Small studios and compute hirers run long jobs on ordinary graphics cards. On open frames the cards gather dust, overheat and are barred from shared server rooms. These users need a 4U rackmount case for six or eight cards. It is sold empty; buyers fit their own cards, motherboard, supply, fans and cabling with common hand tools.

The case stands indoors in a 19-inch rack whose shelf angles or slides carry its weight. Cool air comes from the front aisle. A failed intake fan must be changed with the cards left in. The front needs two USB ports, power and disk lamps, a power button, and a reset button that a finger on power cannot press.

The maker is a general enclosure firm. It cuts, presses, folds, welds, machines, paints and assembles, and buys mouldings, castings, extrusions, gaskets, electronics and fasteners. It also sells other rack cases, so shared parts are welcome.

| Item | Target or limit |
|---|---|
| Volume | 3,000 a year |
| Factory cost | at most €75 |
| Rack | EIA-310: front 482.6 wide, at most 177.0 high; hole columns 465.1 apart; 450 between posts |
| Depth over everything | at most 800 mm |
| Rack door | 50 mm ahead of the posts |
| Empty mass | at most 11 kg |
| Cards | eight two-slot or six three-slot, 1.5 kg each |
| Air between cards | at least 7 mm |
| Card length | 300 mm with a board 170 mm deep |
| Card height, lower edge to top | 100 to 115 mm |
| Motherboard | up to full ATX, seven slots |
| Supply | ATX PS/2 |
| Fans | 120 mm, 25 or 38 deep |
| Other contents | 6 kg |
| Heat | 1,200 W at 15 K air rise |
| Handling | full weight on one handle; 200 N sideways |
| Buttons | 1 to 3 N |
| Earth bond, any metal part to supply | under 0.1 Ω |

## Design

**What the case has to carry and cool**

Eight cards weigh 12 kg, or 120 N. With 6 kg of other contents and a case of 9.4 kg, the filled weight is 27.4 kg, so one handle must take 270 N. For steering I take 250 N sideways, above the 200 N asked.

For heat I work with 1,400 W: 1,400 / (1.2 × 1,005 × 15) = 0.077 m³/s, or 77 l/s.

**Eight cards do not fit on a motherboard**

Seven slots at 20.32 mm hold three two-slot cards. The cards therefore stand in a bay of their own, on cabled risers.

Two ranks would give wider gaps, but two 300 mm cards and a 170 mm board use 770 mm. Two rows of 25 mm fans make that 820, over the 800 allowed. One rank across the front fits a body 650 mm deep, with the motherboard and supply behind.

The body is 428 mm wide, which leaves 11 mm a side between the posts for slides. Eight cards stand at 49.5 mm and six at 69.3 mm. The gaps are 49.5 − 40.64 = 8.9 mm and 69.3 − 60.96 = 8.3 mm. Card coolers all lie to one side of their bracket screws, so the row sits 13 mm off centre. The outermost three-slot bracket then clears the side by 3.9 mm; on centre it would run into it.

**Holding a card whose riser has no standard holes**

Riser boards have no common hole pattern, so screwing them down would tie the buyer to one make. They lie on a low shelf on 5 mm foam, which also insulates them. The heights follow from the card standard:

- floor 1, standoff 10, foam squeezed to 4.5 and riser board 1.6 put the riser's top at z = 17.1 mm;
- the bracket tab lies 108.3 higher, so the card rail's top is at 125.4;
- the card's lower edge is at 33.25, where a foam-topped bar carries the card beyond its riser.

The shelf is sized for all 120 N, the rail and bar for 60 N each. The bar is a 1 mm channel, 36 wide and 12 deep, and sags about 0.4 mm. The rail is 1.5 mm and has 22 threads for both card layouts.

A hold-down bar presses the cards' top edges. Upright slots in the sides and two rows of threads set its foam from z = 128 to 158 mm. Cards of 100 to 115 mm end at 133 to 148.

**Moving air through a full case**

Three 120 mm fans fill the width; a fourth would need 480 mm. I estimate about 95 Pa through grilles and vents at full flow, still to be tested. One row would face all of that, so a second row stands between the bays and shares it.

Both rows use the same fan wall. The front wall stands near the floor. The middle wall's lower edge is at z = 42 mm, so leads and riser cables pass beneath, and it has four positions along the case.

The rail is 30 mm wide, not 36 like the bar. That leaves 39 mm to the front wall's lip, so a 38 mm fan drops in past the cards. Its screws are reached through 7.5 mm holes in the front panel.

The front panel has 5.5 mm holes at 7 mm pitch, about 54% open. The 248 cm² of holes pass 77 l/s at 3.1 m/s.

**A shell of 1 mm zinc-coated steel**

The floor, sides and inward top ledges are one folded piece of about 4.0 kg. In 1.5 mm sheet it would gain 2.0 kg and take the case to 11.4 kg, over the limit. Aluminium would be lighter but dearer, and its oxide hinders earth joints. Galvanised steel needs no paint and bonds through its bare joints. Only the front panel and ears are painted, and they are masked where they meet each other, the body and the posts. The cost aim decides this.

The ears are 2 mm steel with slots along the width. They locate the case; the rack's shelf angles or slides carry it. One ear, turned over, serves both sides.

The 0.8 mm lid slides into a 1.5 mm gap under the front panel's top flange and is screwed at the rear and sides.

**The rear wall and its standard openings**

The rear panel takes the supply upright and has rows of 5 mm vents. A separate module behind its window holds the I/O opening, seven slots and seats for two 60 mm fans. It can serve other cases too. Its wall is recessed so that bracket tabs lie on a ledge inside the rear face.

**Handles and buttons**

The door leaves 50 mm ahead of the posts. The handle stands 30 mm off the panel: 18 for fingers and 12 for the grip. As a simple beam, the grip sees 270 × 140 / 4 = 9,450 N·mm. Its cored section, about 890 mm⁴, reaches about 70 MPa, against roughly 100 MPa at break for moist PA6-GF30 at room temperature; corners and repeated lifts are to be tested. Sideways, each foot tips over its 6.5 mm edge: 125 × 24 / 6.5 = 460 N on each brass insert.

Two tact switches of 2.6 N sit on a small board behind the panel, with the lamps and a stacked USB socket. Different stem lengths put the power cap 0.7 mm proud and the reset cap 0.3 mm below the face.

**Processes at 3,000 a year**

- The body, rear panel, rail and both bars are turret-punched and folded. Threads are drawn collars, and bends keep clear of holes.
- The lid and riser shelf have few holes and are laser-cut.
- Fan walls and ears (6,000 each), slot covers (21,000) and the rear module repay dies. The wall's screw seats and the module's straps and ribs need forming tools anyway.
- The front panel is cluster-punched, folded and powder coated; its webs are at least one sheet thick.
- Handles and button caps are injection moulded with 1° of draft. Foam is die-cut.
- Screws, clinch nuts, standoffs, inserts, switches, socket, lamps and leads are bought.

**Assembly from the open ends**

The ledges leave 408 mm between them, and the pieces that span the case are longer. All but the hold-down bar, which is swung in askew from above, enter through the ends:

1. Clinch nuts and standoffs into the body.
2. Slide in the riser shelf from the front.
3. From the rear, fit the front fan wall, card rail, card bar and middle fan wall.
4. Stick down the supply pad; fit the rear panel with its module and slot covers.
5. Fit the front panel with board and handles, then the ears.
6. Lay the leads, already plugged into the front board, over the front wall and the riser shelf and under the middle wall. The buyer plugs them into the motherboard.
7. Add the hold-down bar and lid.

**Check against the brief**

| Target | Verdict |
|---|---|
| Cost €75 | not costed; served by bare galvanised sheet, one fan wall used twice, one ear for both sides and one rail for both layouts |
| Rack | met: 482.6 × 177.0 (the coated height must be toleranced downward only), columns 465.1, 441.6 over the ear screws |
| Depth 800 | met: about 683 with handles and rear screw heads |
| Door 50 | met: 32 from the posts |
| Mass 11 kg | met: 9.4 |
| Volume 3,000 | the processes above are chosen for it; capacity and die payback are to be worked out |
| Weight of cards and other contents | to be tested |
| Cards and 7 mm gaps | met: 8.9 and 8.3 |
| Length 300 | met: 306 as assembled, 329 with the middle wall in its rear holes |
| Height 100 to 115 | met with the rail in its lower row; swinging the hold-down bar in past tall outer cards is to be tested |
| ATX board, seven slots, PS/2 supply | met with the middle wall moved forward: 331 mm beside the 150 × 86 supply for a 305 mm board, which ends at y = 260, the fans at 262; seven slots |
| 120 mm fans; intake fan changed with cards in | six seats: met; fan change: 39 mm for a 38 mm fan with the rail as assembled, so folding errors must total under 1 mm; driving the outermost screws askew is to be tested |
| 1,200 W at 15 K | to be tested |
| Handle loads | to be tested |
| Buttons | force 2.6 N nominal, but a usual ±0.5 N would pass 3, so the order must cap it there; whether a finger on power always misses reset, 0.3 below the face, is to be tested |
| Earth bond | to be tested |
| Dust | open: no filter is in the model yet; buyers must say whether their rooms need one |

These trade-offs remain:

- Air can slip back over the front wall and under the middle one, through gaps about 40 mm high. This stays open: if the heat test fails, they need baffles, which aren't in the model yet. Full heat needs fast fans 38 deep.
- A full ATX board cuts card length to 264 mm with 25 mm fans and 251 with 38 mm fans. The rail's upper row adds 16 mm, but the riser then needs a pad from the buyer, cards taller than about 110 mm no longer fit, and the rail must come out to change an intake fan, which misses the brief; keep to the lower row where that matters.
- The longest cards also need a short supply.
- Middle fans are screwed from the card side, so long cards must come out first.
- The outermost driver holes sit 3.4 mm off their screws to avoid the handles' feet, and the upper ones lie partly behind the grips, so the driver goes in askew.
- The finger room suits bare hands, not thick gloves.

design.py (build123d, millimetres) builds the pieces and their assembly, and ends with product, the parts list, where each made piece names the folder of its shop programs. Its other words: bodies: what moves as one, the first standing still; joins: how the copies of a body hold; joints: a tree, each at 0 in the pose drawn; cables: drawn only; order: each copy with the way it comes from, and how far; show: about six seconds of the product at work; beside: lies by the product; carries: the load of its use; yearly: how many are made in a year; spec: the ratings, loads, sizes and flows of such a product; tools: tool points with their payload. Part 1 of 2:

FILE: design.py
"""4U rackmount chassis for six or eight graphics cards. The rear face is y = 0, the front face y = DEPTH."""
from math import copysign, dist

from build123d import *


# Case
WIDTH, HEIGHT, DEPTH = 428, 174, 650  # the lid slides in between the ledges and the front panel's top flange
T, R = 1, 1  # sheet and inside bend radius
HEAVY_T, HEAVY_COLLAR_H = 1.5, 1.3  # sheet and bend radius of front panel, rail, hold-down bar and shelf
BEND, HEAVY_BEND = R + T, 2 * HEAVY_T
FIT = 0.2  # a side, between bent pieces that nest; their screws draw the sides up
INSIDE = WIDTH / 2 - T
SPAN = INSIDE - FIT  # half the length of what stands between the sides
LEDGE, FLANGE, FLANGE_SCREW = 10, 15, 8
COLLAR_H, CLEAR_M3, CLEAR_M4 = 1.1, 3.4, 4.5
NUT_D, NUT_H, NUT_HOLE = 7.9, 2, 5.4  # M4 clinch nuts for ears and slide rails
SINK_D, SINK_HOLE = 5, 3.6  # for undercut countersunk M3 screws
POST_D = 5.4  # barrel and hole of the wide M3 clinch standoffs, which seat a board round its 3.96 holes
STEP, RISE = 23, 15  # pitch of the holes and slots on which rail and bars are moved, and of their two rows
HOLD_Y, HOLD_Z, HOLD_SLOT = 400, 137, (22, 3.4)  # upright slots for the hold-down bar
SLIDE_HOLES = [(45, 16), (534, 16), (614, 16)]  # the rack's shelf angles, or slides to 32 high, carry the weight; the ears only locate the case
SIDE_HOLES = [(48, 142), (126, 140), (126, 77), (165, 48), (498, 147.5), (502, 53)]

# PCIe CEM card: bracket, and the heights of its tab's underside and of its lower edge over the board that it plugs into
SLOT_PITCH, BRACKET_SCREW, CARD_TAB, CARD_EDGE, BOARD_T = 20.32, 5.6, 108.3, 16.15, 1.6

# Motherboard: ATX hole pattern and I/O opening
MODULE_Y, POST_H = 15, 14
ATX_X, ATX_Y, ATX_Z = 189.5, MODULE_Y - T + 12.27, POST_H + BOARD_T
POSTS = [(ATX_X - x, ATX_Y + y) for x, first in ((0, 0), (124.46, 0), (281.94, 22.86)) for y in (first, 154.94, 227.33)]
IO = (158.75, 44.45)
IO_AT = (ATX_X - 131.98 - IO[0] / 2, ATX_Z - 3.8 + IO[1] / 2)

# Rack ears: EIA-310, 4U
RACK_W, RACK_U, RACK_HOLES, RACK_SLOT = 482.6, 44.45, 465.1, (10.3, 6.8)
RACK_H = 4 * RACK_U - 0.8
RACK_Z = [s * z for s in (-1, 1) for z in (6.35, RACK_U + 6.35, RACK_U + 38.1)]  # from the middle
EAR_T, EAR_FLANGE, EAR_CORNER, EAR_SCREW_Y = 2, 17, 3, 10.5
EAR_SCREW_Z = (-66, -22, 22, 66)
EAR_SPARE_X = 10

# Front panel and handles
PANEL_X = WIDTH / 2 + FIT + HEAVY_T
MESH_D, MESH_PITCH, MESH_ROW, MESH_COUNT, MESH_Z = 5.5, 7, 6.1, (54, 20), 68
DRIVER_D, DRIVER_X, DRIVER_DROP = 7.5, 194, 1.5  # holes that pass the front fans' screws and a driver; the outer ones keep off the handles
HANDLE_X, HANDLE_SPAN, HANDLE_W, HANDLE_H, HANDLE_GAP = 202.5, 140, 13, 30, 18
HANDLE_WALL, HANDLE_EDGE, HANDLE_BORE, INSERT_L, DRAFT = 3, 1.3, 5.6, 8, 1  # cored from behind, with round ribs

# Fan walls: seats for 120 fans
WALL_H, WALL_LIP, FAN_Z, FAN_PITCH, FAN_HOLES = 130, 13, 63, 144.5, 105
GRILLE_D, HUB_D, GRILLE_BAR, GRILLE_PITCH, GRILLE_BARS = 118, 39, 2, 10, 11
DIMPLE_D, DIMPLE_H, DIMPLE_HOLE = 8, 1.2, 5
CABLE_SLOT, CABLE_SLOT_Z, PLUG_SLOT, PLUG_SLOT_Z = (70, 20), 44, (6.5, 19), 98.5
WALL_SCREW_Z, TIE_X = (10.5, 106), (-189, -80, 80, 189)
WALL_AT = [Pos(0, 635, 2.5), Pos(0, 247, 42)]  # the middle wall is set for long cards and a narrow motherboard
WALL_SPARE_Y = (216, 281, 294)  # 281 sets fans 25 deep ahead of a full ATX board; 294 does so for fans 38 deep

# Riser shelf, card rail and support bar: a card on the rail presses its riser and its far end into the foam
SHELF_L, SHELF_W, SHELF_H, SHELF_FLANGE, SHELF_CORNER = 420, 74, 10, 9.5, 3
SHELF_POSTS = [(x, y) for x in (-190, 0, 190) for y in (-22, 22)]
FOAM_T, SQUEEZE, BAR_FOAM_L = 5, 0.5, 416
RISER_Z = T + SHELF_H + FOAM_T - SQUEEZE + BOARD_T
BAR_W, BAR_H, BAR_SCREW = 36, 12, 7
RAIL_W, RAIL_H = 30, 14  # a fan 38 deep drops in between the rail and the front wall's lip
CARDS, CARD_SPAN, CARD_X = (8, 6), 346.5, 13  # eight two-slot or six three-slot cards, evenly spread; their coolers face -x
SHELF_AT, RAIL_AT, BAR_AT = Pos(0, 487, T + SHELF_H), Pos(0, 571, RISER_Z + CARD_TAB), Pos(0, 371, RISER_Z + CARD_EDGE + SQUEEZE - FOAM_T)
RAIL_ROW, BAR_ROW = RAIL_AT.position.Z - BAR_SCREW, BAR_AT.position.Z - BAR_SCREW
# In its upper row the rail passes over the front fans, for cards to 320; the foremost hole serves with the front wall left out
RAIL_SPARE = [(536.5, RAIL_ROW), (605.5, RAIL_ROW)] + [(553 + i * STEP, RAIL_ROW + RISE) for i in range(4)]
BAR_SPARE = [(313.5 + i * STEP, BAR_ROW) for i in range(2)] + [(333 + i * STEP, BAR_ROW + RISE) for i in range(4)]
PAD, PAD_AT = (75, 44, 2), Pos(-159, 103, T)

# Hold-down bar: short enough to swing square under the ledges; two rows of threads set its foam from z = 128 to 158
HOLD_X, HOLD_LIP, HOLD_TAB, HOLD_ROWS = INSIDE - 0.75, 10, 24, (BAR_SCREW, 19)

# Rear panel
REAR_TOP, REAR_TOP_L, REAR_SIDE_H = 9, WIDTH - 2 * LEDGE - T, 160
REAR_SCREW_Z = (25, 85, 145)
LID_SCREW_X, REAR_HOLE_X, LID_SCREW_Z = 159, 179.5, HEIGHT - 7
VENT, VENT_PITCH, VENT_COUNT, VENT_AT = 5, 7.5, (40, 4), (49.5, 149)
WINDOW, WINDOW_AT, WINDOW_R = (305, 109), (50.5, 66.5), 5
LIP_L, LIP_H, LIP_Z, RELIEF = 282, 5.5, 13, 1.5
PSU_CUTOUT = [(-195.5, 7), (-133.5, 7), (-122.5, 18), (-122.5, 125), (-137.5, 140), (-184.5, 140), (-200, 124.5), (-200, 78), (-195.5, 73.5)]
PSU_X, PSU_Z, PSU_SLOT, PSU_CORNER = -124, 146.5, (7, 4), 7
PSU_HOLES = [(PSU_X - x, PSU_Z - z) for x, z in ((0, 0), (64, 0), (74, 114), (0, 138))]  # ATX PS/2 supply, upright

# Rear module: two seats for 60 fans, seven PCI slots
MODULE_X, MODULE_W, MODULE_TOP, MODULE_TAB = 50, 311, ATX_Z + CARD_TAB, 12
MODULE_SCREW_PITCH, MODULE_SCREW_Z = 118, MODULE_TOP + 5
RING_X, RING_Z, RING_PITCH, RING_SQUARE, RING_HOLES, RING_HOLE, RING_EYE = -19.5, 90.5, 74, 57, 50, 5.5, 8
RINGS, RING_W, SPOKE = (12, 19, 26), 5.4, 1.6
SIDE_VENT_ROWS = 7
SLOT_X = [70.3 + i * SLOT_PITCH for i in range(7)]
SLOT_W, SLOT_Z = 13, 21
RIB, RIB_H, RIB_Z = (2, 84), 0.5, 70
BRIDGE, BRIDGE_H, BRIDGE_Z = (17, 3), 2.3, 10

# Slot cover: PCI bracket; its tab and screw
COVER_T, COVER_W, COVER_L, COVER_TAB, TAB_W, TAB_SHIFT, TANG = 0.8, 18.42, 120, 11.4, 19, 2.85, (10.2, 7.5)
COVER_SLOT, COVER_SLOT_PITCH, COVER_SLOTS, COVER_SLOT_Z = (11.5, 3.2), 15, 6, -52.5

# Lid
LID_T, LID_SKIRT, LID_PLAY, LID_L, LID_SKIRT_L, LID_CORNER = 0.8, 12, 0.3, 643, 620, 3
LID_LIP, LID_SCREW_Y = 5, (110, 350, 590)  # stiffens the front edge; screws through the skirts

# Front board, in its own plane: parts on +z, toward the panel
PCB, PCB_T, PCB_CORNER, PCB_POST, PCB_POST_D, PCB_HOLE = (52, 32), 1.6, 1, 12, 4.2, 2.7
PCB_AT = Plane((145, DEPTH - PCB_POST - PCB_T, 153), x_dir=(-1, 0, 0), z_dir=(0, 1, 0)).location
PCB_SCREWS = [(22.7, -12.7), (-13.8, 12.7)]  # the clinch standoffs keep 6 from the panel's openings, and earth the USB shell
PITCH, PIN, PIN_HOLE, PIN_TAIL = 2.54, 0.64, 1, 3
USB_AT, USB, USB_MOUTH, USB_PITCH = (12.5, 1), (14.5, 15.6, 12.6), (12.5, 5.12), 8.5  # stacked USB type A
USB_PINS = [(x, y) for y in (2.6, -5.9) for x in (-3.5, -1, 1, 3.5)]
USB_LEGS, USB_LEG_HOLE = [(x, y) for x in (-6.6, 6.6) for y in (-2, 6)], 2.3
LAMPS, LAMP_D, LAMP_RISE = [(0, 4), (0, -4)], 3, 7
SWITCHES, SWITCH_PINS, STEM_D, TRAVEL = [(-10, 4), (-10, -4)], (6.5, 4.5), 3.5, 0.25
SWITCH_H = (11, 10)  # power stands 0.7 proud; reset lies 0.3 under the face, where a finger on power misses it
CAP_D, CAP_H, CAP_TOP, CAP_RIM, CAP_RIM_H, CAP_HOLE, CAP_GRIP = 5.6, 4, 1.7, 7.2, 1.1, 6.4, 0.06  # rim
HEADER_X, HEADER_ROWS, HEADER_BAR, PLUG_L = -19.3, 9, 4.04, 14
KEY = 4  # this pin of a header's lower row is left out, and its plug's hole is blocked

# Leads
USB_LEAD = [(187, 640.5, 160), (189, 628, 154), (181, 613, 126), (174, 605, 98), (165, 590, 57), (148, 565, 29), (117, 510, 21),
            (68, 450, 19), (25, 415, 4), (-25, 373, 3.5), (-63, 352, 3.5), (-84, 315, 3.5), (-85, 278, 3.5), (-79, 230, 3.5),
            (-73, 168, 3.5), (-65, 108, 3.5), (-64, 55, 3.5)]
RIBBON = [(191, 640.5, 149), (201, 628, 143), (205, 613, 122), (206, 605, 96), (206, 590, 66), (202, 565, 33), (182, 508, 19),
          (135, 450, 18), (95, 405, 4), (72, 351, 2), (75, 313, 2), (84, 278, 4), (102, 232, 6), (104, 200, 6), (97, 153, 6),
          (69, 100, 5), (19, 59, 3)]
WIRE_D, WIRES = 1.2, ("red", "white", "blue", "white", "green", "white", "black", "white")
USB_PLUG_AT, WIRE_PLUGS_AT = Pos(-65, 33, T + PITCH) * Rot(0, 0, -97), Pos(-22, 34, T + PITCH / 2) * Rot(0, 0, -148)

LID_AT = Pos(690, -30, LID_SKIRT - LID_T - HEIGHT)
HOLD_AT = Pos(435, 185, HOLD_TAB) * Rot(0, 0, 90)

X, Y, Z = Vector(1, 0, 0), Vector(0, 1, 0), Vector(0, 0, 1)
UP, DOWN = (Align.CENTER, Align.CENTER, Align.MIN), (Align.CENTER, Align.CENTER, Align.MAX)
OVER, THROUGH = Pos(0, 0, T), Pos(0, 0, FIT + T)  # one sheet further out; out to a side's outer face


def seats(points, normal):
    """Places on a sheet's face, with z pointing out of it."""
    return [Plane(p, z_dir=normal).location for p in points]


def both_sides(x, spots):
    return [seat for s in (-1, 1) for seat in seats([(s * x, y, z) for y, z in spots], s * X)]


def grid(dx, dy, nx, ny, at=(0, 0)):
    return [(at[0] + (i - (nx - 1) / 2) * dx, at[1] + (j - (ny - 1) / 2) * dy) for j in range(ny) for i in range(nx)]


# Threads in the sheet, each in its piece's coordinates
WALL_TAPS = both_sides(SPAN, [(-FLANGE_SCREW, z) for z in WALL_SCREW_Z])
TIE_TAPS = seats([(x, -FLANGE_SCREW, 0) for x in TIE_X], -Z)
BAR_TAPS = both_sides(SPAN, grid(STEP, 0, 2, 1, (0, -BAR_SCREW)))
HOLD_TAPS = [both_sides(HOLD_X, grid(STEP, 0, 2, 1, (0, -z))) for z in HOLD_ROWS]
EIGHT, SIX = ([x + s * SLOT_PITCH / 2 for x, _ in grid(CARD_SPAN / (n - 1), 0, n, 1, (CARD_X, 0)) for s in (-1, 1)] for n in CARDS)
BRACKET_X = EIGHT + [x for x in SIX if min(abs(x - other) for other in EIGHT) > 1]  # where two nearly meet, one thread serves both layouts
CARD_TAPS = seats([(x, BRACKET_SCREW - BAR_W / 2, 0) for x in BRACKET_X], Z)
REAR_TAPS = both_sides(SPAN, [(FLANGE_SCREW, z) for z in REAR_SCREW_Z])
LID_TAPS = seats([(s * LID_SCREW_X, 0, LID_SCREW_Z) for s in (-1, 1)], -Y)
SKIRT_TAPS = both_sides(WIDTH / 2, [(y, LID_SCREW_Z) for y in LID_SCREW_Y])
MODULE_TAPS = seats([(MODULE_X + i * MODULE_SCREW_PITCH, T, MODULE_SCREW_Z) for i in (-1, 0, 1)], -Y)
SILL_TAPS = seats([(MODULE_X + i * MODULE_SCREW_PITCH, FLANGE_SCREW, 2 * T) for i in (-1, 0, 1)], -Z)
COVER_TAPS = seats([(x - COVER_W / 2, MODULE_Y - BRACKET_SCREW, MODULE_TOP) for x in SLOT_X], Z)
FRONT_TAPS = seats([(x, DEPTH - FLANGE_SCREW, T) for x in (-140, 0, 140)], -Z)
EAR_TAPS = both_sides(WIDTH / 2, [(DEPTH - EAR_SCREW_Y, RACK_H / 2 + z) for z in EAR_SCREW_Z])
NUTS = EAR_TAPS + both_sides(WIDTH / 2, SLIDE_HOLES)

# Countersunk screws through the body, by the piece that they hold
SCREWS = {
    "shelf": seats([(x, SHELF_AT.position.Y + y, 0) for x, y in SHELF_POSTS], -Z),
    "front wall": [WALL_AT[0] * tap * THROUGH for tap in WALL_TAPS],
    "rail": [RAIL_AT * tap * THROUGH for tap in BAR_TAPS],
    "bar": [BAR_AT * tap * THROUGH for tap in BAR_TAPS],
    "middle wall": [WALL_AT[1] * tap * THROUGH for tap in WALL_TAPS],
    "rear": [tap * THROUGH for tap in REAR_TAPS] + [tap * OVER * OVER for tap in SILL_TAPS],
    "front": [tap * OVER for tap in FRONT_TAPS],
}
CASE_SCREWS = [seat for group in SCREWS.values() for seat in group]
SINKS = CASE_SCREWS + both_sides(WIDTH / 2, RAIL_SPARE + BAR_SPARE + [(y, WALL_AT[1].position.Z + z) for y in WALL_SPARE_Y for z in WALL_SCREW_Z])

FANS = grid(FAN_PITCH, 0, 3, 1, (0, FAN_Z))
FAN_SCREWS = [spot for fan in FANS for spot in grid(FAN_HOLES, FAN_HOLES, 2, 2, fan)]
DIMPLES = seats([(x, -T, z) for x, z in FAN_SCREWS], -Y)
DRIVERS = [(copysign(min(abs(x), DRIVER_X), x), WALL_AT[0].position.Z + z - DRIVER_DROP * (abs(x) > DRIVER_X)) for x, z in FAN_SCREWS]
RIBS = [Plane.XZ.offset(T - MODULE_Y).location * Pos(x + SLOT_PITCH / 2, RIB_Z) for x in SLOT_X[:-1]]
BRIDGES = [Plane((x, MODULE_Y, BRIDGE_Z), x_dir=X, z_dir=Y).location for x in SLOT_X]
HANDLES = [Plane((s * HANDLE_X, DEPTH, RACK_H / 2), x_dir=Z, z_dir=Y).location for s in (-1, 1)]
HANDLE_FEET = [handle * Pos(s * HANDLE_SPAN / 2, 0) * Rot(180, 0, 0) for handle in HANDLES for s in (-1, 1)]
MESH = [(x + (j % 2 - 0.5) * MESH_PITCH / 2, z) for j, (_, z) in enumerate(grid(0, MESH_ROW, 1, MESH_COUNT[1], (0, MESH_Z)))
        for x, _ in grid(MESH_PITCH, 0, MESH_COUNT[0], 1)]
MESH = [spot for spot in MESH if min(dist(spot, driver) for driver in DRIVERS) > (MESH_D + DRIVER_D) / 2 + HEAVY_T]
HEADER_PINS = grid(PITCH, PITCH, 2, HEADER_ROWS, (-PITCH / 2, 0))
LAMP_PINS = grid(0, PITCH, 1, 2)


def flange(corner, back, out, width, height, t=T, r=R, tip=0):
    """A flange with its bend. corner: middle of the outside corner line; back: toward the sheet that it is bent from."""
    with BuildPart() as bent:
        with BuildSketch(Plane(corner, x_dir=back, z_dir=back.cross(out))):
            with Locations((r + t, r + t)):
                Circle(r + t)
                Circle(r, mode=Mode.SUBTRACT)
            Rectangle(r + t, r + t, align=Align.MIN, mode=Mode.INTERSECT)
            with Locations((0, r + t)):
                Rectangle(t, height - r - t, align=Align.MIN)
        extrude(amount=width / 2, both=True)
        if tip:
            fillet(bent.edges().filter_by(Axis((0, 0, 0), back)).group_by(Axis((0, 0, 0), out))[-1], tip)
    return bent.part


def holes(places, d):
    with Locations(*places):
        Cylinder(d / 2, 2 * EAR_T, mode=Mode.SUBTRACT)


def collars(places, d, t=T, h=COLLAR_H):
    """Tapped collars, drawn out of the sheet's far face."""
    with Locations(*[place * Pos(0, 0, -t) for place in places]):
        Cylinder((d + t) / 2, h, align=DOWN)
        Cylinder(d / 2, 2 * max(t, h), mode=Mode.SUBTRACT)


def emboss(places, foot, h):
    """Raises the outline foot by h, with walls at 45 degrees."""
    with BuildPart() as hump:
        extrude(foot, h, taper=45)
    with Locations(*places):
        add(hump.part)
    with Locations(*[place * Pos(0, 0, -T) for place in places]):
        add(hump.part, mode=Mode.SUBTRACT)


def make_body():
    length = DEPTH - HEAVY_BEND
    with BuildPart() as body:
        with BuildSketch():
            with Locations((0, length / 2)):
                Rectangle(WIDTH - 2 * BEND, length)
            with Locations(*POSTS):
                Circle(POST_D / 2, mode=Mode.SUBTRACT)
        extrude(amount=T)
        for s in (-1, 1):
            add(flange((s * WIDTH / 2, length / 2, 0), -s * X, Z, length, HEIGHT - BEND))
            add(flange((s * WIDTH / 2, length / 2, HEIGHT), -Z, -s * X, length, LEDGE))
        with BuildSketch(Plane.YZ):
            with Locations(*[(HOLD_Y + i * STEP, HOLD_Z) for i in range(4)]):
                SlotOverall(*HOLD_SLOT, rotation=90)
            with Locations(*SIDE_HOLES):
                Circle(CLEAR_M3 / 2)
        extrude(amount=WIDTH, both=True, mode=Mode.SUBTRACT)
        with Locations(*SINKS):
            CounterSinkHole(SINK_HOLE / 2, SINK_D / 2, T, counter_sink_angle=90)
        holes(NUTS, NUT_HOLE)
        collars(SKIRT_TAPS, 3)
    return body.part


def make_rear_panel():
    with BuildPart() as panel:
        with BuildSketch(Plane.XZ):
            with Locations((0, (T + HEIGHT) / 2)):
                Rectangle(2 * (SPAN - BEND), HEIGHT - T - 2 * BEND)
            with Locations(WINDOW_AT):
                RectangleRounded(*WINDOW, WINDOW_R, mode=Mode.SUBTRACT)
            with Locations((WINDOW_AT[0], LIP_Z)):
                Rectangle(LIP_L, 2 * BEND, mode=Mode.SUBTRACT)
                with GridLocations(LIP_L + RELIEF, 0, 2, 1):
                    Rectangle(RELIEF, 2 * BEND + T, mode=Mode.SUBTRACT)
            with BuildSketch(mode=Mode.SUBTRACT) as cutout:
                Polygon(*PSU_CUTOUT, align=None)
                fillet(cutout.vertices().sort_by_distance(PSU_CUTOUT[0])[0], PSU_CORNER)
            with Locations(*PSU_HOLES):
                SlotOverall(*PSU_SLOT, mode=Mode.SUBTRACT)
            with Locations(*[(s * REAR_HOLE_X, LID_SCREW_Z) for s in (-1, 1)]):
                Circle(CLEAR_M4 / 2, mode=Mode.SUBTRACT)
        extrude(amount=T, dir=Y)
        add(flange((0, 0, HEIGHT), -Z, Y, REAR_TOP_L, REAR_TOP))
        add(flange((0, 0, T), Z, Y, 2 * (SPAN - BEND), FLANGE))
        add(flange((WINDOW_AT[0], 0, LIP_Z), -Z, Y, LIP_L, LIP_H))
        for s in (-1, 1):
            add(flange((s * SPAN, 0, (T + BEND + REAR_SIDE_H) / 2), -s * X, Y, REAR_SIDE_H - T - BEND, FLANGE))
        holes(MODULE_TAPS + SILL_TAPS, CLEAR_M3)
        collars(REAR_TAPS + LID_TAPS, 3)
        with Locations(*[(x, 0, z) for x, z in grid(VENT_PITCH, VENT_PITCH, *VENT_COUNT, VENT_AT)]):
            Box(VENT, 2 * BEND, VENT, mode=Mode.SUBTRACT)
    return panel.part


def ring_grille():
    with BuildSketch() as grille:
        for r in reversed(RINGS):
            Circle(r + RING_W)
            Circle(r, mode=Mode.SUBTRACT)
        Rectangle(RING_SQUARE, RING_SQUARE, mode=Mode.INTERSECT)
        with PolarLocations(0, 4, angular_range=180):
            Rectangle(2 * RING_SQUARE, SPOKE, mode=Mode.SUBTRACT)
        fillet(grille.vertices(), T / 2)
        Circle(RING_EYE / 2)
        with GridLocations(RING_HOLES, RING_HOLES, 2, 2):
            Circle(RING_HOLE / 2)
    return grille.sketch


def bridge():
    """A strap sheared out of the wall, behind which a bracket's tang sits."""
    half, w = BRIDGE[0] / 2, BRIDGE[1]
    top = [(-half, 0), (BRIDGE_H - half, BRIDGE_H), (half - BRIDGE_H, BRIDGE_H), (half, 0)]
    with BuildPart() as strap:
        with BuildSketch(Plane.XZ):
            Polygon(*top, align=None)
        extrude(amount=w / 2, both=True)
    return strap.part

def make_rear_module():
    sill, length = 2 * T, MODULE_W - 2 * BEND
    middle, height = (sill + MODULE_TOP) / 2, MODULE_TOP - sill - 2 * BEND
    with BuildPart() as module:
        with BuildSketch(Plane.XZ.offset(-MODULE_Y)):
            with Locations((MODULE_X, middle)):
                Rectangle(length, height)
            with Locations(IO_AT):
                Rectangle(*IO, mode=Mode.SUBTRACT)
            with Locations((RING_X, RING_Z)):
                with GridLocations(RING_PITCH, 0, 2, 1):
                    add(ring_grille(), mode=Mode.SUBTRACT)
            with Locations(*grid(RING_PITCH, 0, 3, 1, (RING_X, RING_Z + VENT_PITCH / 2))):
                with GridLocations(VENT_PITCH, VENT_PITCH, 2, SIDE_VENT_ROWS):
                    Rectangle(VENT, VENT, mode=Mode.SUBTRACT)
        extrude(amount=T, dir=-Y)
        add(flange((MODULE_X, MODULE_Y, sill), Z, -Y, length, MODULE_Y - T - BEND))
        add(flange((MODULE_X, MODULE_Y, MODULE_TOP), -Z, -Y, length, MODULE_Y - T - BEND))
        add(flange((MODULE_X, T, MODULE_TOP - T), Y, Z, length, MODULE_TAB))
        for s in (-1, 1):
            add(flange((MODULE_X + s * MODULE_W / 2, MODULE_Y, middle), -s * X, -Y, height, MODULE_Y - T))
        with Locations(*[(x, MODULE_Y, SLOT_Z) for x in SLOT_X]):  # the slots run on through the top bend
            Box(SLOT_W, 2 * BEND + T, MODULE_TOP, align=UP, mode=Mode.SUBTRACT)
        emboss(RIBS, Face.make_rect(RIB[0] + 2 * RIB_H, RIB[1] + 2 * RIB_H), RIB_H)
        with Locations(*BRIDGES):
            add(bridge())
        with Locations(*[place * Pos(0, 0, -T) for place in BRIDGES]):
            add(bridge(), mode=Mode.SUBTRACT)
        collars(MODULE_TAPS + SILL_TAPS + COVER_TAPS, 3)
    return module.part


def make_slot_cover():
    """Origin: under the tab, in the middle of the face that lies on the module's wall."""
    half, tang, foot = COVER_W / 2, TANG[0] / 2, COVER_T - COVER_L
    left, right, neck = -TAB_SHIFT - TAB_W / 2, TAB_W / 2 - TAB_SHIFT, -R - 2
    shoulder = foot + TANG[1]
    with BuildPart() as cover:
        with BuildSketch(Plane.XZ):
            Polygon((left, -R), (left, neck), (-half, neck + left + half), (-half, shoulder + half - tang), (-tang, shoulder), (-tang, foot),
                    (tang, foot), (tang, shoulder), (half, shoulder + half - tang), (half, neck + right - half), (right, neck), (right, -R), align=None)
            with Locations(*grid(0, COVER_SLOT_PITCH, 1, COVER_SLOTS, (0, COVER_SLOT_Z))):
                SlotOverall(*COVER_SLOT, rotation=90, mode=Mode.SUBTRACT)
        extrude(amount=COVER_T, dir=Y)
        add(flange((-TAB_SHIFT, COVER_T, COVER_T), -Z, -Y, TAB_W, COVER_TAB, COVER_T, tip=1.5))
        with BuildSketch(Plane.XY):
            SlotCenterPoint((-half - 2, -BRACKET_SCREW), (-half, -BRACKET_SCREW), CLEAR_M3)
        extrude(amount=COVER_T, mode=Mode.SUBTRACT)
    return cover.part


def fan_grille():
    with BuildSketch() as grille:
        Circle(GRILLE_D / 2)
        Circle(HUB_D / 2, mode=Mode.SUBTRACT)
        Rectangle(GRILLE_BAR, GRILLE_D, mode=Mode.SUBTRACT)
        with GridLocations(0, GRILLE_PITCH, 1, GRILLE_BARS):
            Rectangle(GRILLE_D, GRILLE_BAR, mode=Mode.SUBTRACT)
        fillet(grille.vertices(), T / 2)
    return grille.sketch


def make_fan_wall():
    """Origin: middle of the lower edge of the face that looks to the front."""
    length, height = 2 * (SPAN - BEND), WALL_H - 2 * BEND
    with BuildPart() as wall:
        with BuildSketch(Plane.XZ):
            with Locations((0, WALL_H / 2)):
                Rectangle(length, height)
            with Locations(*FANS):
                add(fan_grille(), mode=Mode.SUBTRACT)
            with Locations(*grid(FAN_PITCH, 0, 2, 1, (0, CABLE_SLOT_Z))):
                SlotOverall(*CABLE_SLOT, rotation=90, mode=Mode.SUBTRACT)
            with Locations((-FAN_PITCH / 2, PLUG_SLOT_Z)):
                RectangleRounded(*PLUG_SLOT, T / 2, mode=Mode.SUBTRACT)
        extrude(amount=T, dir=-Y)
        add(flange((0, 0, 0), Z, -Y, length, FLANGE))
        add(flange((0, 0, WALL_H), -Z, -Y, length, WALL_LIP))
        for s in (-1, 1):
            add(flange((s * SPAN, 0, WALL_H / 2), -s * X, -Y, height, FLANGE))
        emboss(DIMPLES, Face(Wire.make_circle(DIMPLE_D / 2 + DIMPLE_H)), DIMPLE_H)
        holes(DIMPLES, DIMPLE_HOLE)
        collars(WALL_TAPS + TIE_TAPS, 3)
    return wall.part


def make_card_rail():
    """Origin: on the top, midway between its screws. The edge at which the card brackets hang has no flange."""
    length, width = 2 * (SPAN - HEAVY_BEND), RAIL_W - HEAVY_BEND
    middle = (width - BAR_W) / 2
    with BuildPart() as rail:
        with Locations((0, middle)):
            Box(length, width, HEAVY_T, align=DOWN)
        add(flange((0, RAIL_W - BAR_W / 2, 0), -Y, -Z, length - 2 * HEAVY_BEND, RAIL_H, HEAVY_T, HEAVY_T))
        for s in (-1, 1):
            add(flange((s * SPAN, middle, 0), -s * X, -Z, width, RAIL_H, HEAVY_T, HEAVY_T))
            with Locations((s * (SPAN - HEAVY_T / 2), 0, -HEAVY_BEND)):  # the tabs reach on to the front screws
                Box(HEAVY_T, BAR_W, RAIL_H - HEAVY_BEND, align=DOWN)
        collars(BAR_TAPS + CARD_TAPS, 3, HEAVY_T, HEAVY_COLLAR_H)
    return rail.part


def make_card_bar():
    """Carries the cards' far ends."""
    length, width = 2 * (SPAN - BEND), BAR_W - 2 * BEND
    with BuildPart() as bar:
        Box(length, width, T, align=DOWN)
        for s in (-1, 1):
            add(flange((0, s * BAR_W / 2, 0), -s * Y, -Z, length, BAR_H))
            add(flange((s * SPAN, 0, 0), -s * X, -Z, width, BAR_H))
        collars(BAR_TAPS, 3)
    return bar.part


def make_hold_down_bar():
    """Its foam presses the cards' top edges; the tabs hang down beside the cards to the upright slots."""
    length, width = 2 * (HOLD_X - HEAVY_BEND), BAR_W - HEAVY_BEND
    with BuildPart() as bar:
        Box(length, width, HEAVY_T, align=DOWN)
        add(flange((0, width / 2 + HEAVY_BEND, -HEAVY_T), -Y, Z, length, HOLD_LIP, HEAVY_T, HEAVY_T))
        for s in (-1, 1):
            add(flange((s * HOLD_X, 0, 0), -s * X, -Z, width, HOLD_TAB, HEAVY_T, HEAVY_T))
        collars(HOLD_TAPS[0] + HOLD_TAPS[1], 3, HEAVY_T, HEAVY_COLLAR_H)
    return bar.part


def make_riser_shelf():
    with BuildPart() as shelf:
        Box(SHELF_L, SHELF_W - 2 * HEAVY_BEND, HEAVY_T, align=DOWN)
        for s in (-1, 1):
            add(flange((0, s * SHELF_W / 2, 0), -s * Y, -Z, SHELF_L, SHELF_FLANGE, HEAVY_T, HEAVY_T, SHELF_CORNER))
        holes(SHELF_POSTS, POST_D)
    return shelf.part


def foam(length, width, t):
    with BuildPart() as strip:
        with BuildSketch():
            RectangleRounded(length, width, 1)
        extrude(amount=t)
    return strip.part


def make_shelf_foam():
    return foam(SHELF_L, SHELF_W - 2 * HEAVY_BEND, FOAM_T)


def make_bar_foam():
    return foam(BAR_FOAM_L, BAR_W - 2 * BEND, FOAM_T)


def make_supply_pad():
    return foam(*PAD)


def make_front_panel():
    """Its side flanges lie outside the body, bare of paint to earth the ears; the lid slides under its top flange."""
    middle, length, height = (T + RACK_H) / 2, 2 * (PANEL_X - HEAVY_BEND), RACK_H - T - 2 * HEAVY_BEND
    with BuildPart() as panel:
        with BuildSketch(Plane.XZ.offset(-DEPTH)):
            with Locations((0, middle)):
                Rectangle(length, height)
        extrude(amount=HEAVY_T, dir=-Y)
        add(flange((0, DEPTH, RACK_H), -Z, -Y, length, FLANGE, HEAVY_T, HEAVY_T))
        add(flange((0, DEPTH, T), Z, -Y, 2 * (SPAN - BEND), FLANGE, HEAVY_T, HEAVY_T))
        for s in (-1, 1):
            add(flange((s * PANEL_X, DEPTH, middle), -s * X, -Y, height, EAR_FLANGE, HEAVY_T, HEAVY_T))
        with BuildSketch(Plane(PCB_AT)):
            with Locations(USB_AT):
                Rectangle(USB[0] + 0.8, USB[1] + 0.8)
            for spots, d in ((LAMPS, LAMP_D + 0.6), (SWITCHES, CAP_HOLE), (PCB_SCREWS, PCB_POST_D)):
                with Locations(*spots):
                    Circle(d / 2)
        extrude(amount=PCB_T + PCB_POST, mode=Mode.SUBTRACT)
        holes(EAR_TAPS + HANDLE_FEET, CLEAR_M4)
        collars(FRONT_TAPS, 3, HEAVY_T, HEAVY_COLLAR_H)
        for spots, d in ((DRIVERS, DRIVER_D), (MESH, MESH_D)):
            holes(seats([(x, DEPTH, z) for x, z in spots], Y), d)
    return panel.part


def make_ear():
    """Origin: middle of the outside corner. Turned over, it fits the other side. Bare inside its flange and behind its slots, it earths the case to the rack."""
    with BuildPart() as ear:
        with BuildSketch(Plane.XZ) as leaf:
            with Locations((2 * EAR_T, 0)):
                Rectangle(RACK_W / 2 - PANEL_X - 2 * EAR_T, RACK_H, align=(Align.MIN, Align.CENTER))
            fillet(leaf.vertices().group_by(Axis.X)[-1], EAR_CORNER)
            with Locations(*[(RACK_HOLES / 2 - PANEL_X, z) for z in RACK_Z]):
                SlotOverall(*RACK_SLOT, mode=Mode.SUBTRACT)
            with Locations(*grid(0, HANDLE_SPAN, 1, 2, (EAR_SPARE_X, 0))):
                Circle(CLEAR_M4 / 2, mode=Mode.SUBTRACT)
        extrude(amount=EAR_T, dir=-Y)
        add(flange((0, 0, 0), X, -Y, RACK_H, EAR_FLANGE, EAR_T, EAR_T, EAR_CORNER))
        holes(seats([(0, -EAR_SCREW_Y, z) for z in EAR_SCREW_Z], -X), CLEAR_M4)
    return ear.part


def handle_outside():
    with BuildPart() as outside:
        with BuildSketch():
            SlotCenterToCenter(HANDLE_SPAN, HANDLE_W)
        extrude(amount=HANDLE_H, taper=DRAFT)
        fillet(outside.edges().group_by(Axis.Z)[-1], HANDLE_W / 2 - 1)
    return outside.part


def finger_edges(handle):
    return handle.edges().filter_by(Axis.X).filter_by_position(Axis.Z, HANDLE_GAP - 0.1, HANDLE_GAP + 0.1)


def make_handle():
    """Stands on z = 0, its length along x."""
    opening = HANDLE_SPAN - HANDLE_BORE - 2 * HANDLE_WALL
    with BuildPart() as handle:
        add(handle_outside())
        with BuildSketch(Plane.XZ) as window:
            Trapezoid(opening, HANDLE_GAP, 90 - 2 * DRAFT, align=(Align.CENTER, Align.MIN))
            fillet(window.vertices().group_by(Axis.Y)[-1], 2 * HANDLE_WALL)
        extrude(amount=HANDLE_W, both=True, mode=Mode.SUBTRACT)
        fillet(finger_edges(handle), HANDLE_EDGE)
        with BuildPart(mode=Mode.SUBTRACT) as groove:
            with BuildSketch():
                RectangleRounded(opening - 1, HANDLE_W - 2 * HANDLE_WALL, 2.5)
            extrude(amount=HANDLE_H - HANDLE_WALL, taper=DRAFT)
            fillet(groove.edges().group_by(Axis.Z)[-1], 1.8)
        fillet(finger_edges(handle).sort_by_distance((0, 0, HANDLE_GAP))[:2], HANDLE_EDGE)
        seat = HANDLE_BORE / 2
        with GridLocations(HANDLE_SPAN, 0, 2, 1):
            Cylinder(seat, INSERT_L, align=UP, mode=Mode.SUBTRACT)
            with Locations((0, 0, INSERT_L)):
                Cone(seat, seat - 0.2, HANDLE_H - HANDLE_WALL - INSERT_L - 1, align=UP, mode=Mode.SUBTRACT)
    return handle.part


def make_lid():
    """Drawn where it lies on the case: the front edge under the panel's flange, two screws at the rear and three in each skirt."""
    side, top, bend = WIDTH / 2 + LID_PLAY + LID_T, HEIGHT + LID_T, R + LID_T
    with BuildPart() as lid:
        with Locations((0, R, HEIGHT)):
            Box(2 * (side - bend), LID_L, LID_T, align=(Align.CENTER, Align.MIN, Align.MIN))
        fillet(lid.edges().filter_by(Axis.Z).group_by(Axis.Y)[-1], LID_CORNER)
        add(flange((0, -LID_T, top), Y, -Z, REAR_TOP_L, LID_SKIRT, LID_T, tip=LID_CORNER))
        add(flange((0, R + LID_L + bend, top), -Y, -Z, REAR_TOP_L - 2 * T, LID_LIP, LID_T))
        for s in (-1, 1):
            add(flange((s * side, R + LID_SKIRT_L / 2, top), -s * X, -Z, LID_SKIRT_L, LID_SKIRT, LID_T, tip=LID_CORNER))
        holes(LID_TAPS + SKIRT_TAPS, CLEAR_M3)
    return lid.part


def make_button_cap():
    """Pushed onto the switch's stem; its rim keeps it behind the panel."""
    with BuildPart() as cap:
        with BuildSketch():
            Circle(CAP_D / 2)
        extrude(amount=CAP_H, taper=DRAFT)
        fillet(cap.edges().sort_by(Axis.Z)[-1], 0.6)
        Cylinder(CAP_RIM / 2, CAP_RIM_H, align=UP)
        Cylinder((STEM_D - CAP_GRIP) / 2, CAP_H - CAP_TOP, align=UP, mode=Mode.SUBTRACT)
    return cap.part


def make_front_board():
    parts = [([USB_AT], USB_PINS, PIN_HOLE), ([USB_AT], USB_LEGS, USB_LEG_HOLE), (LAMPS, LAMP_PINS, PIN_HOLE),
             (SWITCHES, grid(*SWITCH_PINS, 2, 2), PIN_HOLE), ([(HEADER_X, 0)], HEADER_PINS, PIN_HOLE)]
    with BuildPart() as board:
        with BuildSketch():
            RectangleRounded(*PCB, PCB_CORNER)
            with Locations(*PCB_SCREWS):
                Circle(PCB_HOLE / 2, mode=Mode.SUBTRACT)
            for places, pins, d in parts:
                with Locations(*places), Locations(*pins):
                    Circle(d / 2, mode=Mode.SUBTRACT)
        extrude(amount=PCB_T)
    return board.part


# Bought parts


def leads(spots, top=0, size=PIN):
    with Locations(*[(x, y, -PIN_TAIL) for x, y in spots]):
        Box(size, size, PIN_TAIL + top, align=UP)


def make_usb_socket():
    with BuildPart() as socket:
        with BuildSketch():
            RectangleRounded(*USB[:2], 1)
        extrude(amount=USB[2])
        with Locations(*[(x, y, USB[2]) for x, y in grid(0, USB_PITCH, 1, 2)]):
            Box(*USB_MOUTH, 9, align=DOWN, mode=Mode.SUBTRACT)
            with Locations((0, 1, -0.6)):
                Box(11.1, 1.84, 9, align=DOWN)  # the tongue
        leads(USB_PINS)
        leads(USB_LEGS, size=1.2)
    return socket.part


def make_lamp():
    with BuildPart() as lamp:
        with Locations((0, 0, LAMP_RISE)):
            Cylinder(LAMP_D / 2, 5.2, align=UP)
            fillet(lamp.edges().sort_by(Axis.Z)[-1], 1.4)
            Cylinder(1.9, 1, align=UP)
        leads(LAMP_PINS, LAMP_RISE)
    return lamp.part


def make_switch():
    with BuildPart() as body:
        Box(6, 6, 3.5, align=UP)
        with Locations((0, 0, 2.2)):
            Cylinder(STEM_D / 2 + 0.1, 2, align=UP, mode=Mode.SUBTRACT)
        leads(grid(*SWITCH_PINS, 2, 2), 1.3)
    return body.part


def make_switch_stem(height):
    with BuildPart() as stem:
        with Locations((0, 0, height)):
            Cylinder(STEM_D / 2, height - 2.7, align=DOWN)
    return stem.part


def make_header():
    """Right-angle pin header; its pins point to +x."""
    with BuildPart() as header:
        with Locations((HEADER_BAR, 0)):
            Box(PITCH, HEADER_ROWS * PITCH, 2 * PITCH, align=(Align.MAX, Align.CENTER, Align.MIN))
        for row in (0, 1):
            spots = [(-row * PITCH, y) for i, (_, y) in enumerate(grid(0, PITCH, 1, HEADER_ROWS)) if row or i != KEY]
            rise = (row + 0.5) * PITCH
            leads(spots, rise)
            with Locations(*[(x - PIN / 2, y, rise) for x, y in spots]):
                Box(row * PITCH + HEADER_BAR + 6, PIN, PIN, align=(Align.MIN, Align.CENTER, Align.CENTER))
    return header.part


def make_plug(ways, rows):
    """Crimp housing of 2.54 pitch; the wires enter at x = 0, the pins at x = PLUG_L."""
    with BuildPart() as plug:
        Box(PLUG_L, ways * PITCH, rows * PITCH, align=(Align.MIN, Align.CENTER, Align.CENTER))
        with Locations(*[(PLUG_L, y, z) for i, (y, z) in enumerate(grid(PITCH, PITCH, ways, rows)) if i != KEY]):
            Box(PLUG_L, PIN - 0.04, PIN - 0.04, mode=Mode.SUBTRACT)  # the contacts grip the pins
    return plug.part


def cross_recess(top, d):
    with Locations((0, 0, top)), PolarLocations(0, 2, angular_range=180):
        Box(0.9 * d, 0.22 * d, 0.7 * d, mode=Mode.SUBTRACT)


def make_pan_screw(d, length, head, k):
    with BuildPart() as screw:
        Cylinder(head / 2, k, align=UP)
        fillet(screw.edges().sort_by(Axis.Z)[-1], 0.55 * k)
        Cylinder(d / 2, length, align=DOWN)
        cross_recess(k, d)
    return screw.part


def make_flat_screw():
    with BuildPart() as screw:
        Cone(SINK_HOLE / 2, SINK_D / 2, (SINK_D - SINK_HOLE) / 2, align=DOWN)
        Cylinder(1.5, 5, align=DOWN)
        cross_recess(0, 3)
    return screw.part


def make_standoff(d, barrel, length, depth=None):
    with BuildPart() as standoff:
        Cylinder(barrel / 2, length, align=UP)
        with Locations((0, 0, length)):
            Hole(d / 2, depth)
    return standoff.part


def make_clinch_nut():
    with BuildPart() as nut:
        Cylinder(NUT_D / 2, NUT_H, align=UP)
        Cylinder(NUT_HOLE / 2, 0.9, align=DOWN)
        Hole(2)
    return nut.part


def make_insert():
    with BuildPart() as insert:
        Cylinder(HANDLE_BORE / 2 + 0.1, INSERT_L, align=DOWN)  # its knurl melts on into the seat
        Hole(2)
    return insert.part


# Places of the copies
ON_PCB = PCB_AT * Pos(0, 0, PCB_T)
HEADER_AT = ON_PCB * Pos(HEADER_X - PITCH, 0) * Rot(0, 0, 180)
BOARD_PLUG_AT = HEADER_AT * Pos(HEADER_BAR + PLUG_L, 0, PITCH) * Rot(0, 0, 180)

WIRE_PLUGS = [WIRE_PLUGS_AT * Pos(0, y) for _, y in grid(0, 2 * PITCH + 0.7, 1, 4)]
NUT_SEATS = [place * Pos(0, 0, -T) * Rot(180, 0, 0) for place in NUTS]
BUTTONS = [ON_PCB * Pos(*at) for at in SWITCHES]
HOLD_FOAM_AT = HOLD_AT * Pos(0, 0, -HEAVY_T - FOAM_T)
HOLD_SCREWS = [HOLD_AT * tap for tap in HOLD_TAPS[0]]
LID_SCREWS = [Pos(x, y, 2.4) * Rot(180, 0, 0) for x, y in grid(12, 12, 4, 2, (HOLD_AT.position.X, -52))]
EARS = [Pos(s * PANEL_X, DEPTH, RACK_H / 2) * Rot(0, 90 - 90 * s, 0) for s in (-1, 1)]


def lead(d, colour, route, offset, start, end):
    """A lead from one plug to another, offset sideways from its route."""
    route = [Vector(p) for p in route]
    route = [p + (b - a).cross(Z).normalized() * offset for a, p, b in zip(route, route[1:], route[2:] + [end.position])]
    points = [start.position, *route, end.position]
    ways = [-start.x_axis.direction, *[(b - a).normalized() for a, b in zip(points, points[2:])], end.x_axis.direction]
    return {"d": d, "finish": colour + " plastic", "through": [["case", list(p), list(way)] for p, way in zip(points, ways)]}


def copies(name, count, first=1):
    return [f"{name}-{first + i}" for i in range(count)]


def put(names, way, travel=30):
    return {"put": [names] if isinstance(names, str) else names, "from": list(way), "travel": travel}


def screw_in(name, places, first=1):
    """One step for each side that these screws come from."""
    sides = {}
    for copy, place in zip(copies(name, len(places), first), places):
        sides.setdefault(tuple(round(v) for v in place.z_axis.direction), []).append(copy)
    return [put(names, way) for way, names in sides.items()]


def fix(group):
    return screw_in("Case screw", SCREWS[group], CASE_SCREWS.index(SCREWS[group][0]) + 1)


def made(folder, material="galvanised steel DX51D", finish="zinc steel"):
    return {"folder": folder, "material": material, "finish": finish}


def unit(name, material, finish, grams, **more):
    return {"bought": name, "material": material, "finish": finish, "grams": grams, **more}


def thread(male, d, pitch, z0, z1):
    return [{"male": male, "d": d, "pitch": pitch, "from": [0, 0, z0], "to": [0, 0, z1]}]


def standoff(length):
    return unit(f"self-clinching standoff M3 x {length}, barrel {POST_D}, through thread", "mild steel", "zinc steel", round(length / 8, 1), threads=thread(False, 3, 0.5, length, 0))


POWER, RESET = (f"tact switch 6 square, {height} high, 2.6 N, 12 V 50 mA" for height in SWITCH_H)
STEMS = ["Switch stem-1", "Reset switch stem-1"]
SOLDERED = ["USB socket-1", "Power lamp-1", "Disk lamp-1", "Switch-1", "Reset switch-1", "Pin header-1"]
product = {
    "name": "4U multi-GPU rackmount chassis",
    "yearly": 3000,
    "pieces": {
        "Body": made("body"),
        "Rear panel": made("rear_panel"),
        "Rear module": made("rear_module"),
        "Slot cover": made("slot_cover"),
        "Fan wall": made("fan_wall"),
        "Card rail": made("card_rail"),
        "Card bar": made("card_bar"),
        "Hold-down bar": made("hold_down_bar"),
        "Riser shelf": made("riser_shelf"),
        "Lid": made("lid"),
        "Front panel": made("front_panel", "steel DC01", "black paint"),
        "Ear": made("ear", "steel DC01", "black paint"),
        "Handle": made("handle", "PA6-GF30", "black plastic"),
        "Button cap": made("button_cap", "ABS", "black plastic"),
        "Shelf foam": made("shelf_foam", "foam", "black foam"),
        "Bar foam": made("bar_foam", "foam", "black foam"),
        "Supply pad": made("supply_pad", "foam", "black foam"),
        "Front board": made("front_board", "FR4", "green"),
        # All screws have a nylon locking patch against the fans' shaking
        "Case screw": unit("undercut countersunk screw M3 x 5, head 5 x 0.7", "mild steel", "zinc steel", 0.3, threads=thread(True, 3, 0.5, -1, -5)),
        "Pan screw": {"bought": "ISO7045 M3x4"},  # a longer one would stand over the brackets' tabs
        "Ear screw": {"bought": "ISO7045 M4x8", "finish": "blackened steel"},
        "Handle screw": {"bought": "ISO7045 M4x8"},
        "Board screw": {"bought": "ISO7045 M2.5x5"},
        "Clinch nut": {"bought": "CLINCH M4"},
        "Handle insert": unit("heat-set insert M4 x 8, knurl 6.3, for a 5.6 hole", "brass", "brass", 1.1, threads=thread(False, 4, 0.7, 0, -INSERT_L)),
        "Motherboard standoff": standoff(POST_H),
        "Shelf standoff": standoff(SHELF_H),
        "Board standoff": unit("self-clinching standoff M2.5 x 12, blind", "mild steel", "black paint", 1, threads=thread(False, 2.5, 0.45, PCB_POST, PCB_POST - 5)),
        "USB socket": unit("USB 2.0 type A socket, stacked pair, vertical, 5 V 1.5 A", "brass", "nickel", 4),
        "Power lamp": unit("LED 3 mm green, 2 V 10 mA", "epoxy", "#9fe0a0 plastic", 0.2),
        "Disk lamp": unit("LED 3 mm red, 2 V 10 mA", "epoxy", "red plastic", 0.2),
        "Switch": unit(POWER, "pa6", "black plastic", 0.25),
        "Switch stem": unit(POWER, "pom", "black plastic", 0.13),
        "Reset switch": unit(RESET, "pa6", "black plastic", 0.25),
        "Reset switch stem": unit(RESET, "pom", "black plastic", 0.12),
        "Pin header": unit("pin header 2x9, 2.54 mm pitch, angled, keyed", "brass", "black plastic", 1.5),
        "Board plug": unit("crimp plug 2x9, 2.54 mm pitch, keyed, on the front leads", "pa6", "black plastic", 2),
        "USB plug": unit("crimp plug 2x5, 2.54 mm pitch, keyed, on the USB leads", "pa6", "black plastic", 1),
        "Wire plug": unit("crimp plug 1x2, 2.54 mm pitch, on the ribbon", "pa6", "black plastic", 0.3),
    },
    "bodies": {"case": [], "power button": [STEMS[0], "Button cap-1"], "reset button": [STEMS[1], "Button cap-2"]},
    "joins": [
        # Nuts and standoffs are clinched, the front panel's before it is coated; their grooves and flush heads are left out
        *[[nut, "Body-1", "press"] for nut in copies("Clinch nut", len(NUTS))],
        *[[post, "Body-1", "press"] for post in copies("Motherboard standoff", len(POSTS))],
        *[[post, "Riser shelf-1", "press"] for post in copies("Shelf standoff", len(SHELF_POSTS))],
        *[[post, "Front panel-1", "press"] for post in copies("Board standoff", 2)],
        *[[f"Handle insert-{i + 1}", f"Handle-{i // 2 + 1}", "press"] for i in range(4)],  # knurled and melted in
        *[[cap, stem, "press"] for cap, stem in zip(copies("Button cap", 2), STEMS)],
        ["Bar foam-1", "Card bar-1", "glue"],  # the foam is soft and self-adhesive
        ["Bar foam-2", "Hold-down bar-1", "glue"],
        ["Shelf foam-1", "Riser shelf-1", "glue"],
        ["Supply pad-1", "Body-1", "glue"],
        *[[part, "Front board-1", "solder"] for part in SOLDERED],
        ["Board plug-1", "Pin header-1", "press"],  # its spring contacts grip the pins, and it pulls off by hand
    ],
    "joints": [{"name": name, "type": "slide", "on": "case", "moves": f"{name} button", "at": list((at * Pos(0, 0, height)).position),
                "axis": [0, -1, 0], "range": [0, TRAVEL]} for name, at, height in zip(("power", "reset"), BUTTONS, SWITCH_H)],
    "cables": [
        *[lead(4, "black", USB_LEAD, s * 2.5, BOARD_PLUG_AT * Pos(0, 5 - s * 2.5), USB_PLUG_AT * Pos(0, -s * 2.5)) for s in (-1, 1)],
        *[lead(WIRE_D, colour, RIBBON, (3.5 - i) * WIRE_D, BOARD_PLUG_AT * Pos(0, -9.5 + i * WIRE_D), WIRE_PLUGS[i // 2] * Pos(0, (i % 2 - 0.5) * PITCH))
          for i, colour in enumerate(WIRES)],
    ],
    "order": [
        {"put": ["Body-1"]},
        put(copies("Motherboard standoff", len(POSTS)), -Z), *screw_in("Clinch nut", NUT_SEATS),
        {"group": "shelf", "steps": [{"put": ["Riser shelf-1"]}, put(copies("Shelf standoff", len(SHELF_POSTS)), Z), put("Shelf foam-1", Z)]},
        put("@shelf", Y, 220), *fix("shelf"),
        {"put": ["Fan wall-1"], "path": [[0, 0, 25], [0, -DEPTH, 0]]}, *fix("front wall"),
        put("Card rail-1", -Y, DEPTH), *fix("rail"),
        {"group": "bar", "steps": [{"put": ["Card bar-1"]}, put("Bar foam-1", Z)]},
        {"put": ["@bar"], "path": [[0, 0, 25], [0, -DEPTH, 0]]}, *fix("bar"),
        {"put": ["Fan wall-2"], "path": [[0, 0, -10], [0, -DEPTH, 0]]}, *fix("middle wall"),
        put("Supply pad-1", Z, 200),
        {"group": "module", "steps": [{"put": ["Rear module-1"]}, put(copies("Slot cover", len(SLOT_X)), Z, 130), *screw_in("Pan screw", COVER_TAPS)]},
        {"group": "rear", "steps": [{"put": ["Rear panel-1"]}, put("@module", Y), *screw_in("Pan screw", MODULE_TAPS, len(SLOT_X) + 1)]},
        put("@rear", -Y), *fix("rear"),
        {"group": "board", "steps": [{"put": ["Front board-1"]}, put(SOLDERED + STEMS, Y), put(copies("Button cap", 2), Y), put("Board plug-1", X)]},
        *[{"group": f"handle {i}", "steps": [{"put": [f"Handle-{i}"]}, put(copies("Handle insert", 2, 2 * i - 1), -Y)]} for i in (1, 2)],
        {"group": "front", "steps": [{"put": ["Front panel-1"]}, put(copies("Board standoff", 2), Y), put("@board", -Y), put(copies("Board screw", 2), -Y),
                                     put("@handle 1", Y), put("@handle 2", Y), *screw_in("Handle screw", HANDLE_FEET)]},
        put("@front", Y), *fix("front"),
        put("Ear-1", -X), put("Ear-2", X), *screw_in("Ear screw", EAR_TAPS),
        put(["USB plug-1", *copies("Wire plug", 4)], Z, 200),
        {"group": "hold-down", "steps": [{"put": ["Hold-down bar-1"]}, put("Bar foam-2", -Z), *screw_in("Pan screw", HOLD_SCREWS, 11)]},
        put("@hold-down", Z), put(["Lid-1", *copies("Pan screw", len(LID_SCREWS), 15)], Z),
    ],
    # In use the lid is screwed on, and the hold-down bar is set in the upright slots and clamped by its four screws
    "beside": ["Lid-1", "Hold-down bar-1", "Bar foam-2", *copies("Pan screw", len(HOLD_SCREWS + LID_SCREWS), 11)],
    "show": [{"move": {"power": TRAVEL}, "seconds": 1}, {"move": {"power": 0}, "light": True, "seconds": 1}, {"light": True, "seconds": 2},
             {"move": {"reset": TRAVEL}, "light": True, "seconds": 1}, {"move": {"reset": 0}, "light": True, "seconds": 1}],
    "carries": [{"on": ["Shelf foam-1"], "newtons": 120}, {"on": ["Card rail-1"], "newtons": 60}, {"on": ["Bar foam-1"], "newtons": 60},  # eight cards of 1.5 kg
                {"on": copies("Motherboard standoff", len(POSTS)), "newtons": 20}, {"on": ["Supply pad-1"], "newtons": 25}],
    "spec": {
        "mates": [["Ear-1", "rack 19 4U"], ["Fan wall-1", "fan 120 seat"], ["Rear module-1", "fan 60 seat"], ["Slot cover-1", "PCIe bracket"]],
        "swap": {"pull": [0, 1, 0], "grip": "Handle-1", "tools": True},
        "air": {"in": [0, 1, 0], "watts": 1400, "rise": 15},  # with the lid on and the buyer's six 120 x 38 fans
        "loads": [{"on": "Handle-1", "newtons": 270, "way": [0, 1, 0], "at": [-HANDLE_X, DEPTH + HANDLE_H, RACK_H / 2]},  # the filled case hangs on one handle
                  {"on": "Handle-2", "newtons": 250, "way": [1, 0, 0], "at": [HANDLE_X, DEPTH + (HANDLE_GAP + HANDLE_H) / 2, RACK_H / 2]}],  # it is steered into the rack
        "volts": 5,  # the front board; the mains stays inside the buyer's supply
        "grams": 9400,
    },
}

if __name__ == "__main__":
    wall, bar_foam, cover, ear, handle = make_fan_wall(), make_bar_foam(), make_slot_cover(), make_ear(), make_handle()
    cap, lamp, switch, wire_plug = make_button_cap(), make_lamp(), make_switch(), make_plug(2, 1)
    flat_screw, m25, m3, m4 = make_flat_screw(), make_pan_screw(2.5, 5, 5, 2.1), make_pan_screw(3, 4, 5.6, 2.4), make_pan_screw(4, 8, 8, 3.1)
    post, shelf_post, board_post = make_standoff(3, POST_D, POST_H), make_standoff(3, POST_D, SHELF_H), make_standoff(2.5, PCB_POST_D, PCB_POST, 6)
    nut, insert = make_clinch_nut(), make_insert()
    pan_screws = [tap * Pos(0, 0, COVER_T) for tap in COVER_TAPS] + [tap * OVER for tap in MODULE_TAPS] + HOLD_SCREWS + LID_SCREWS
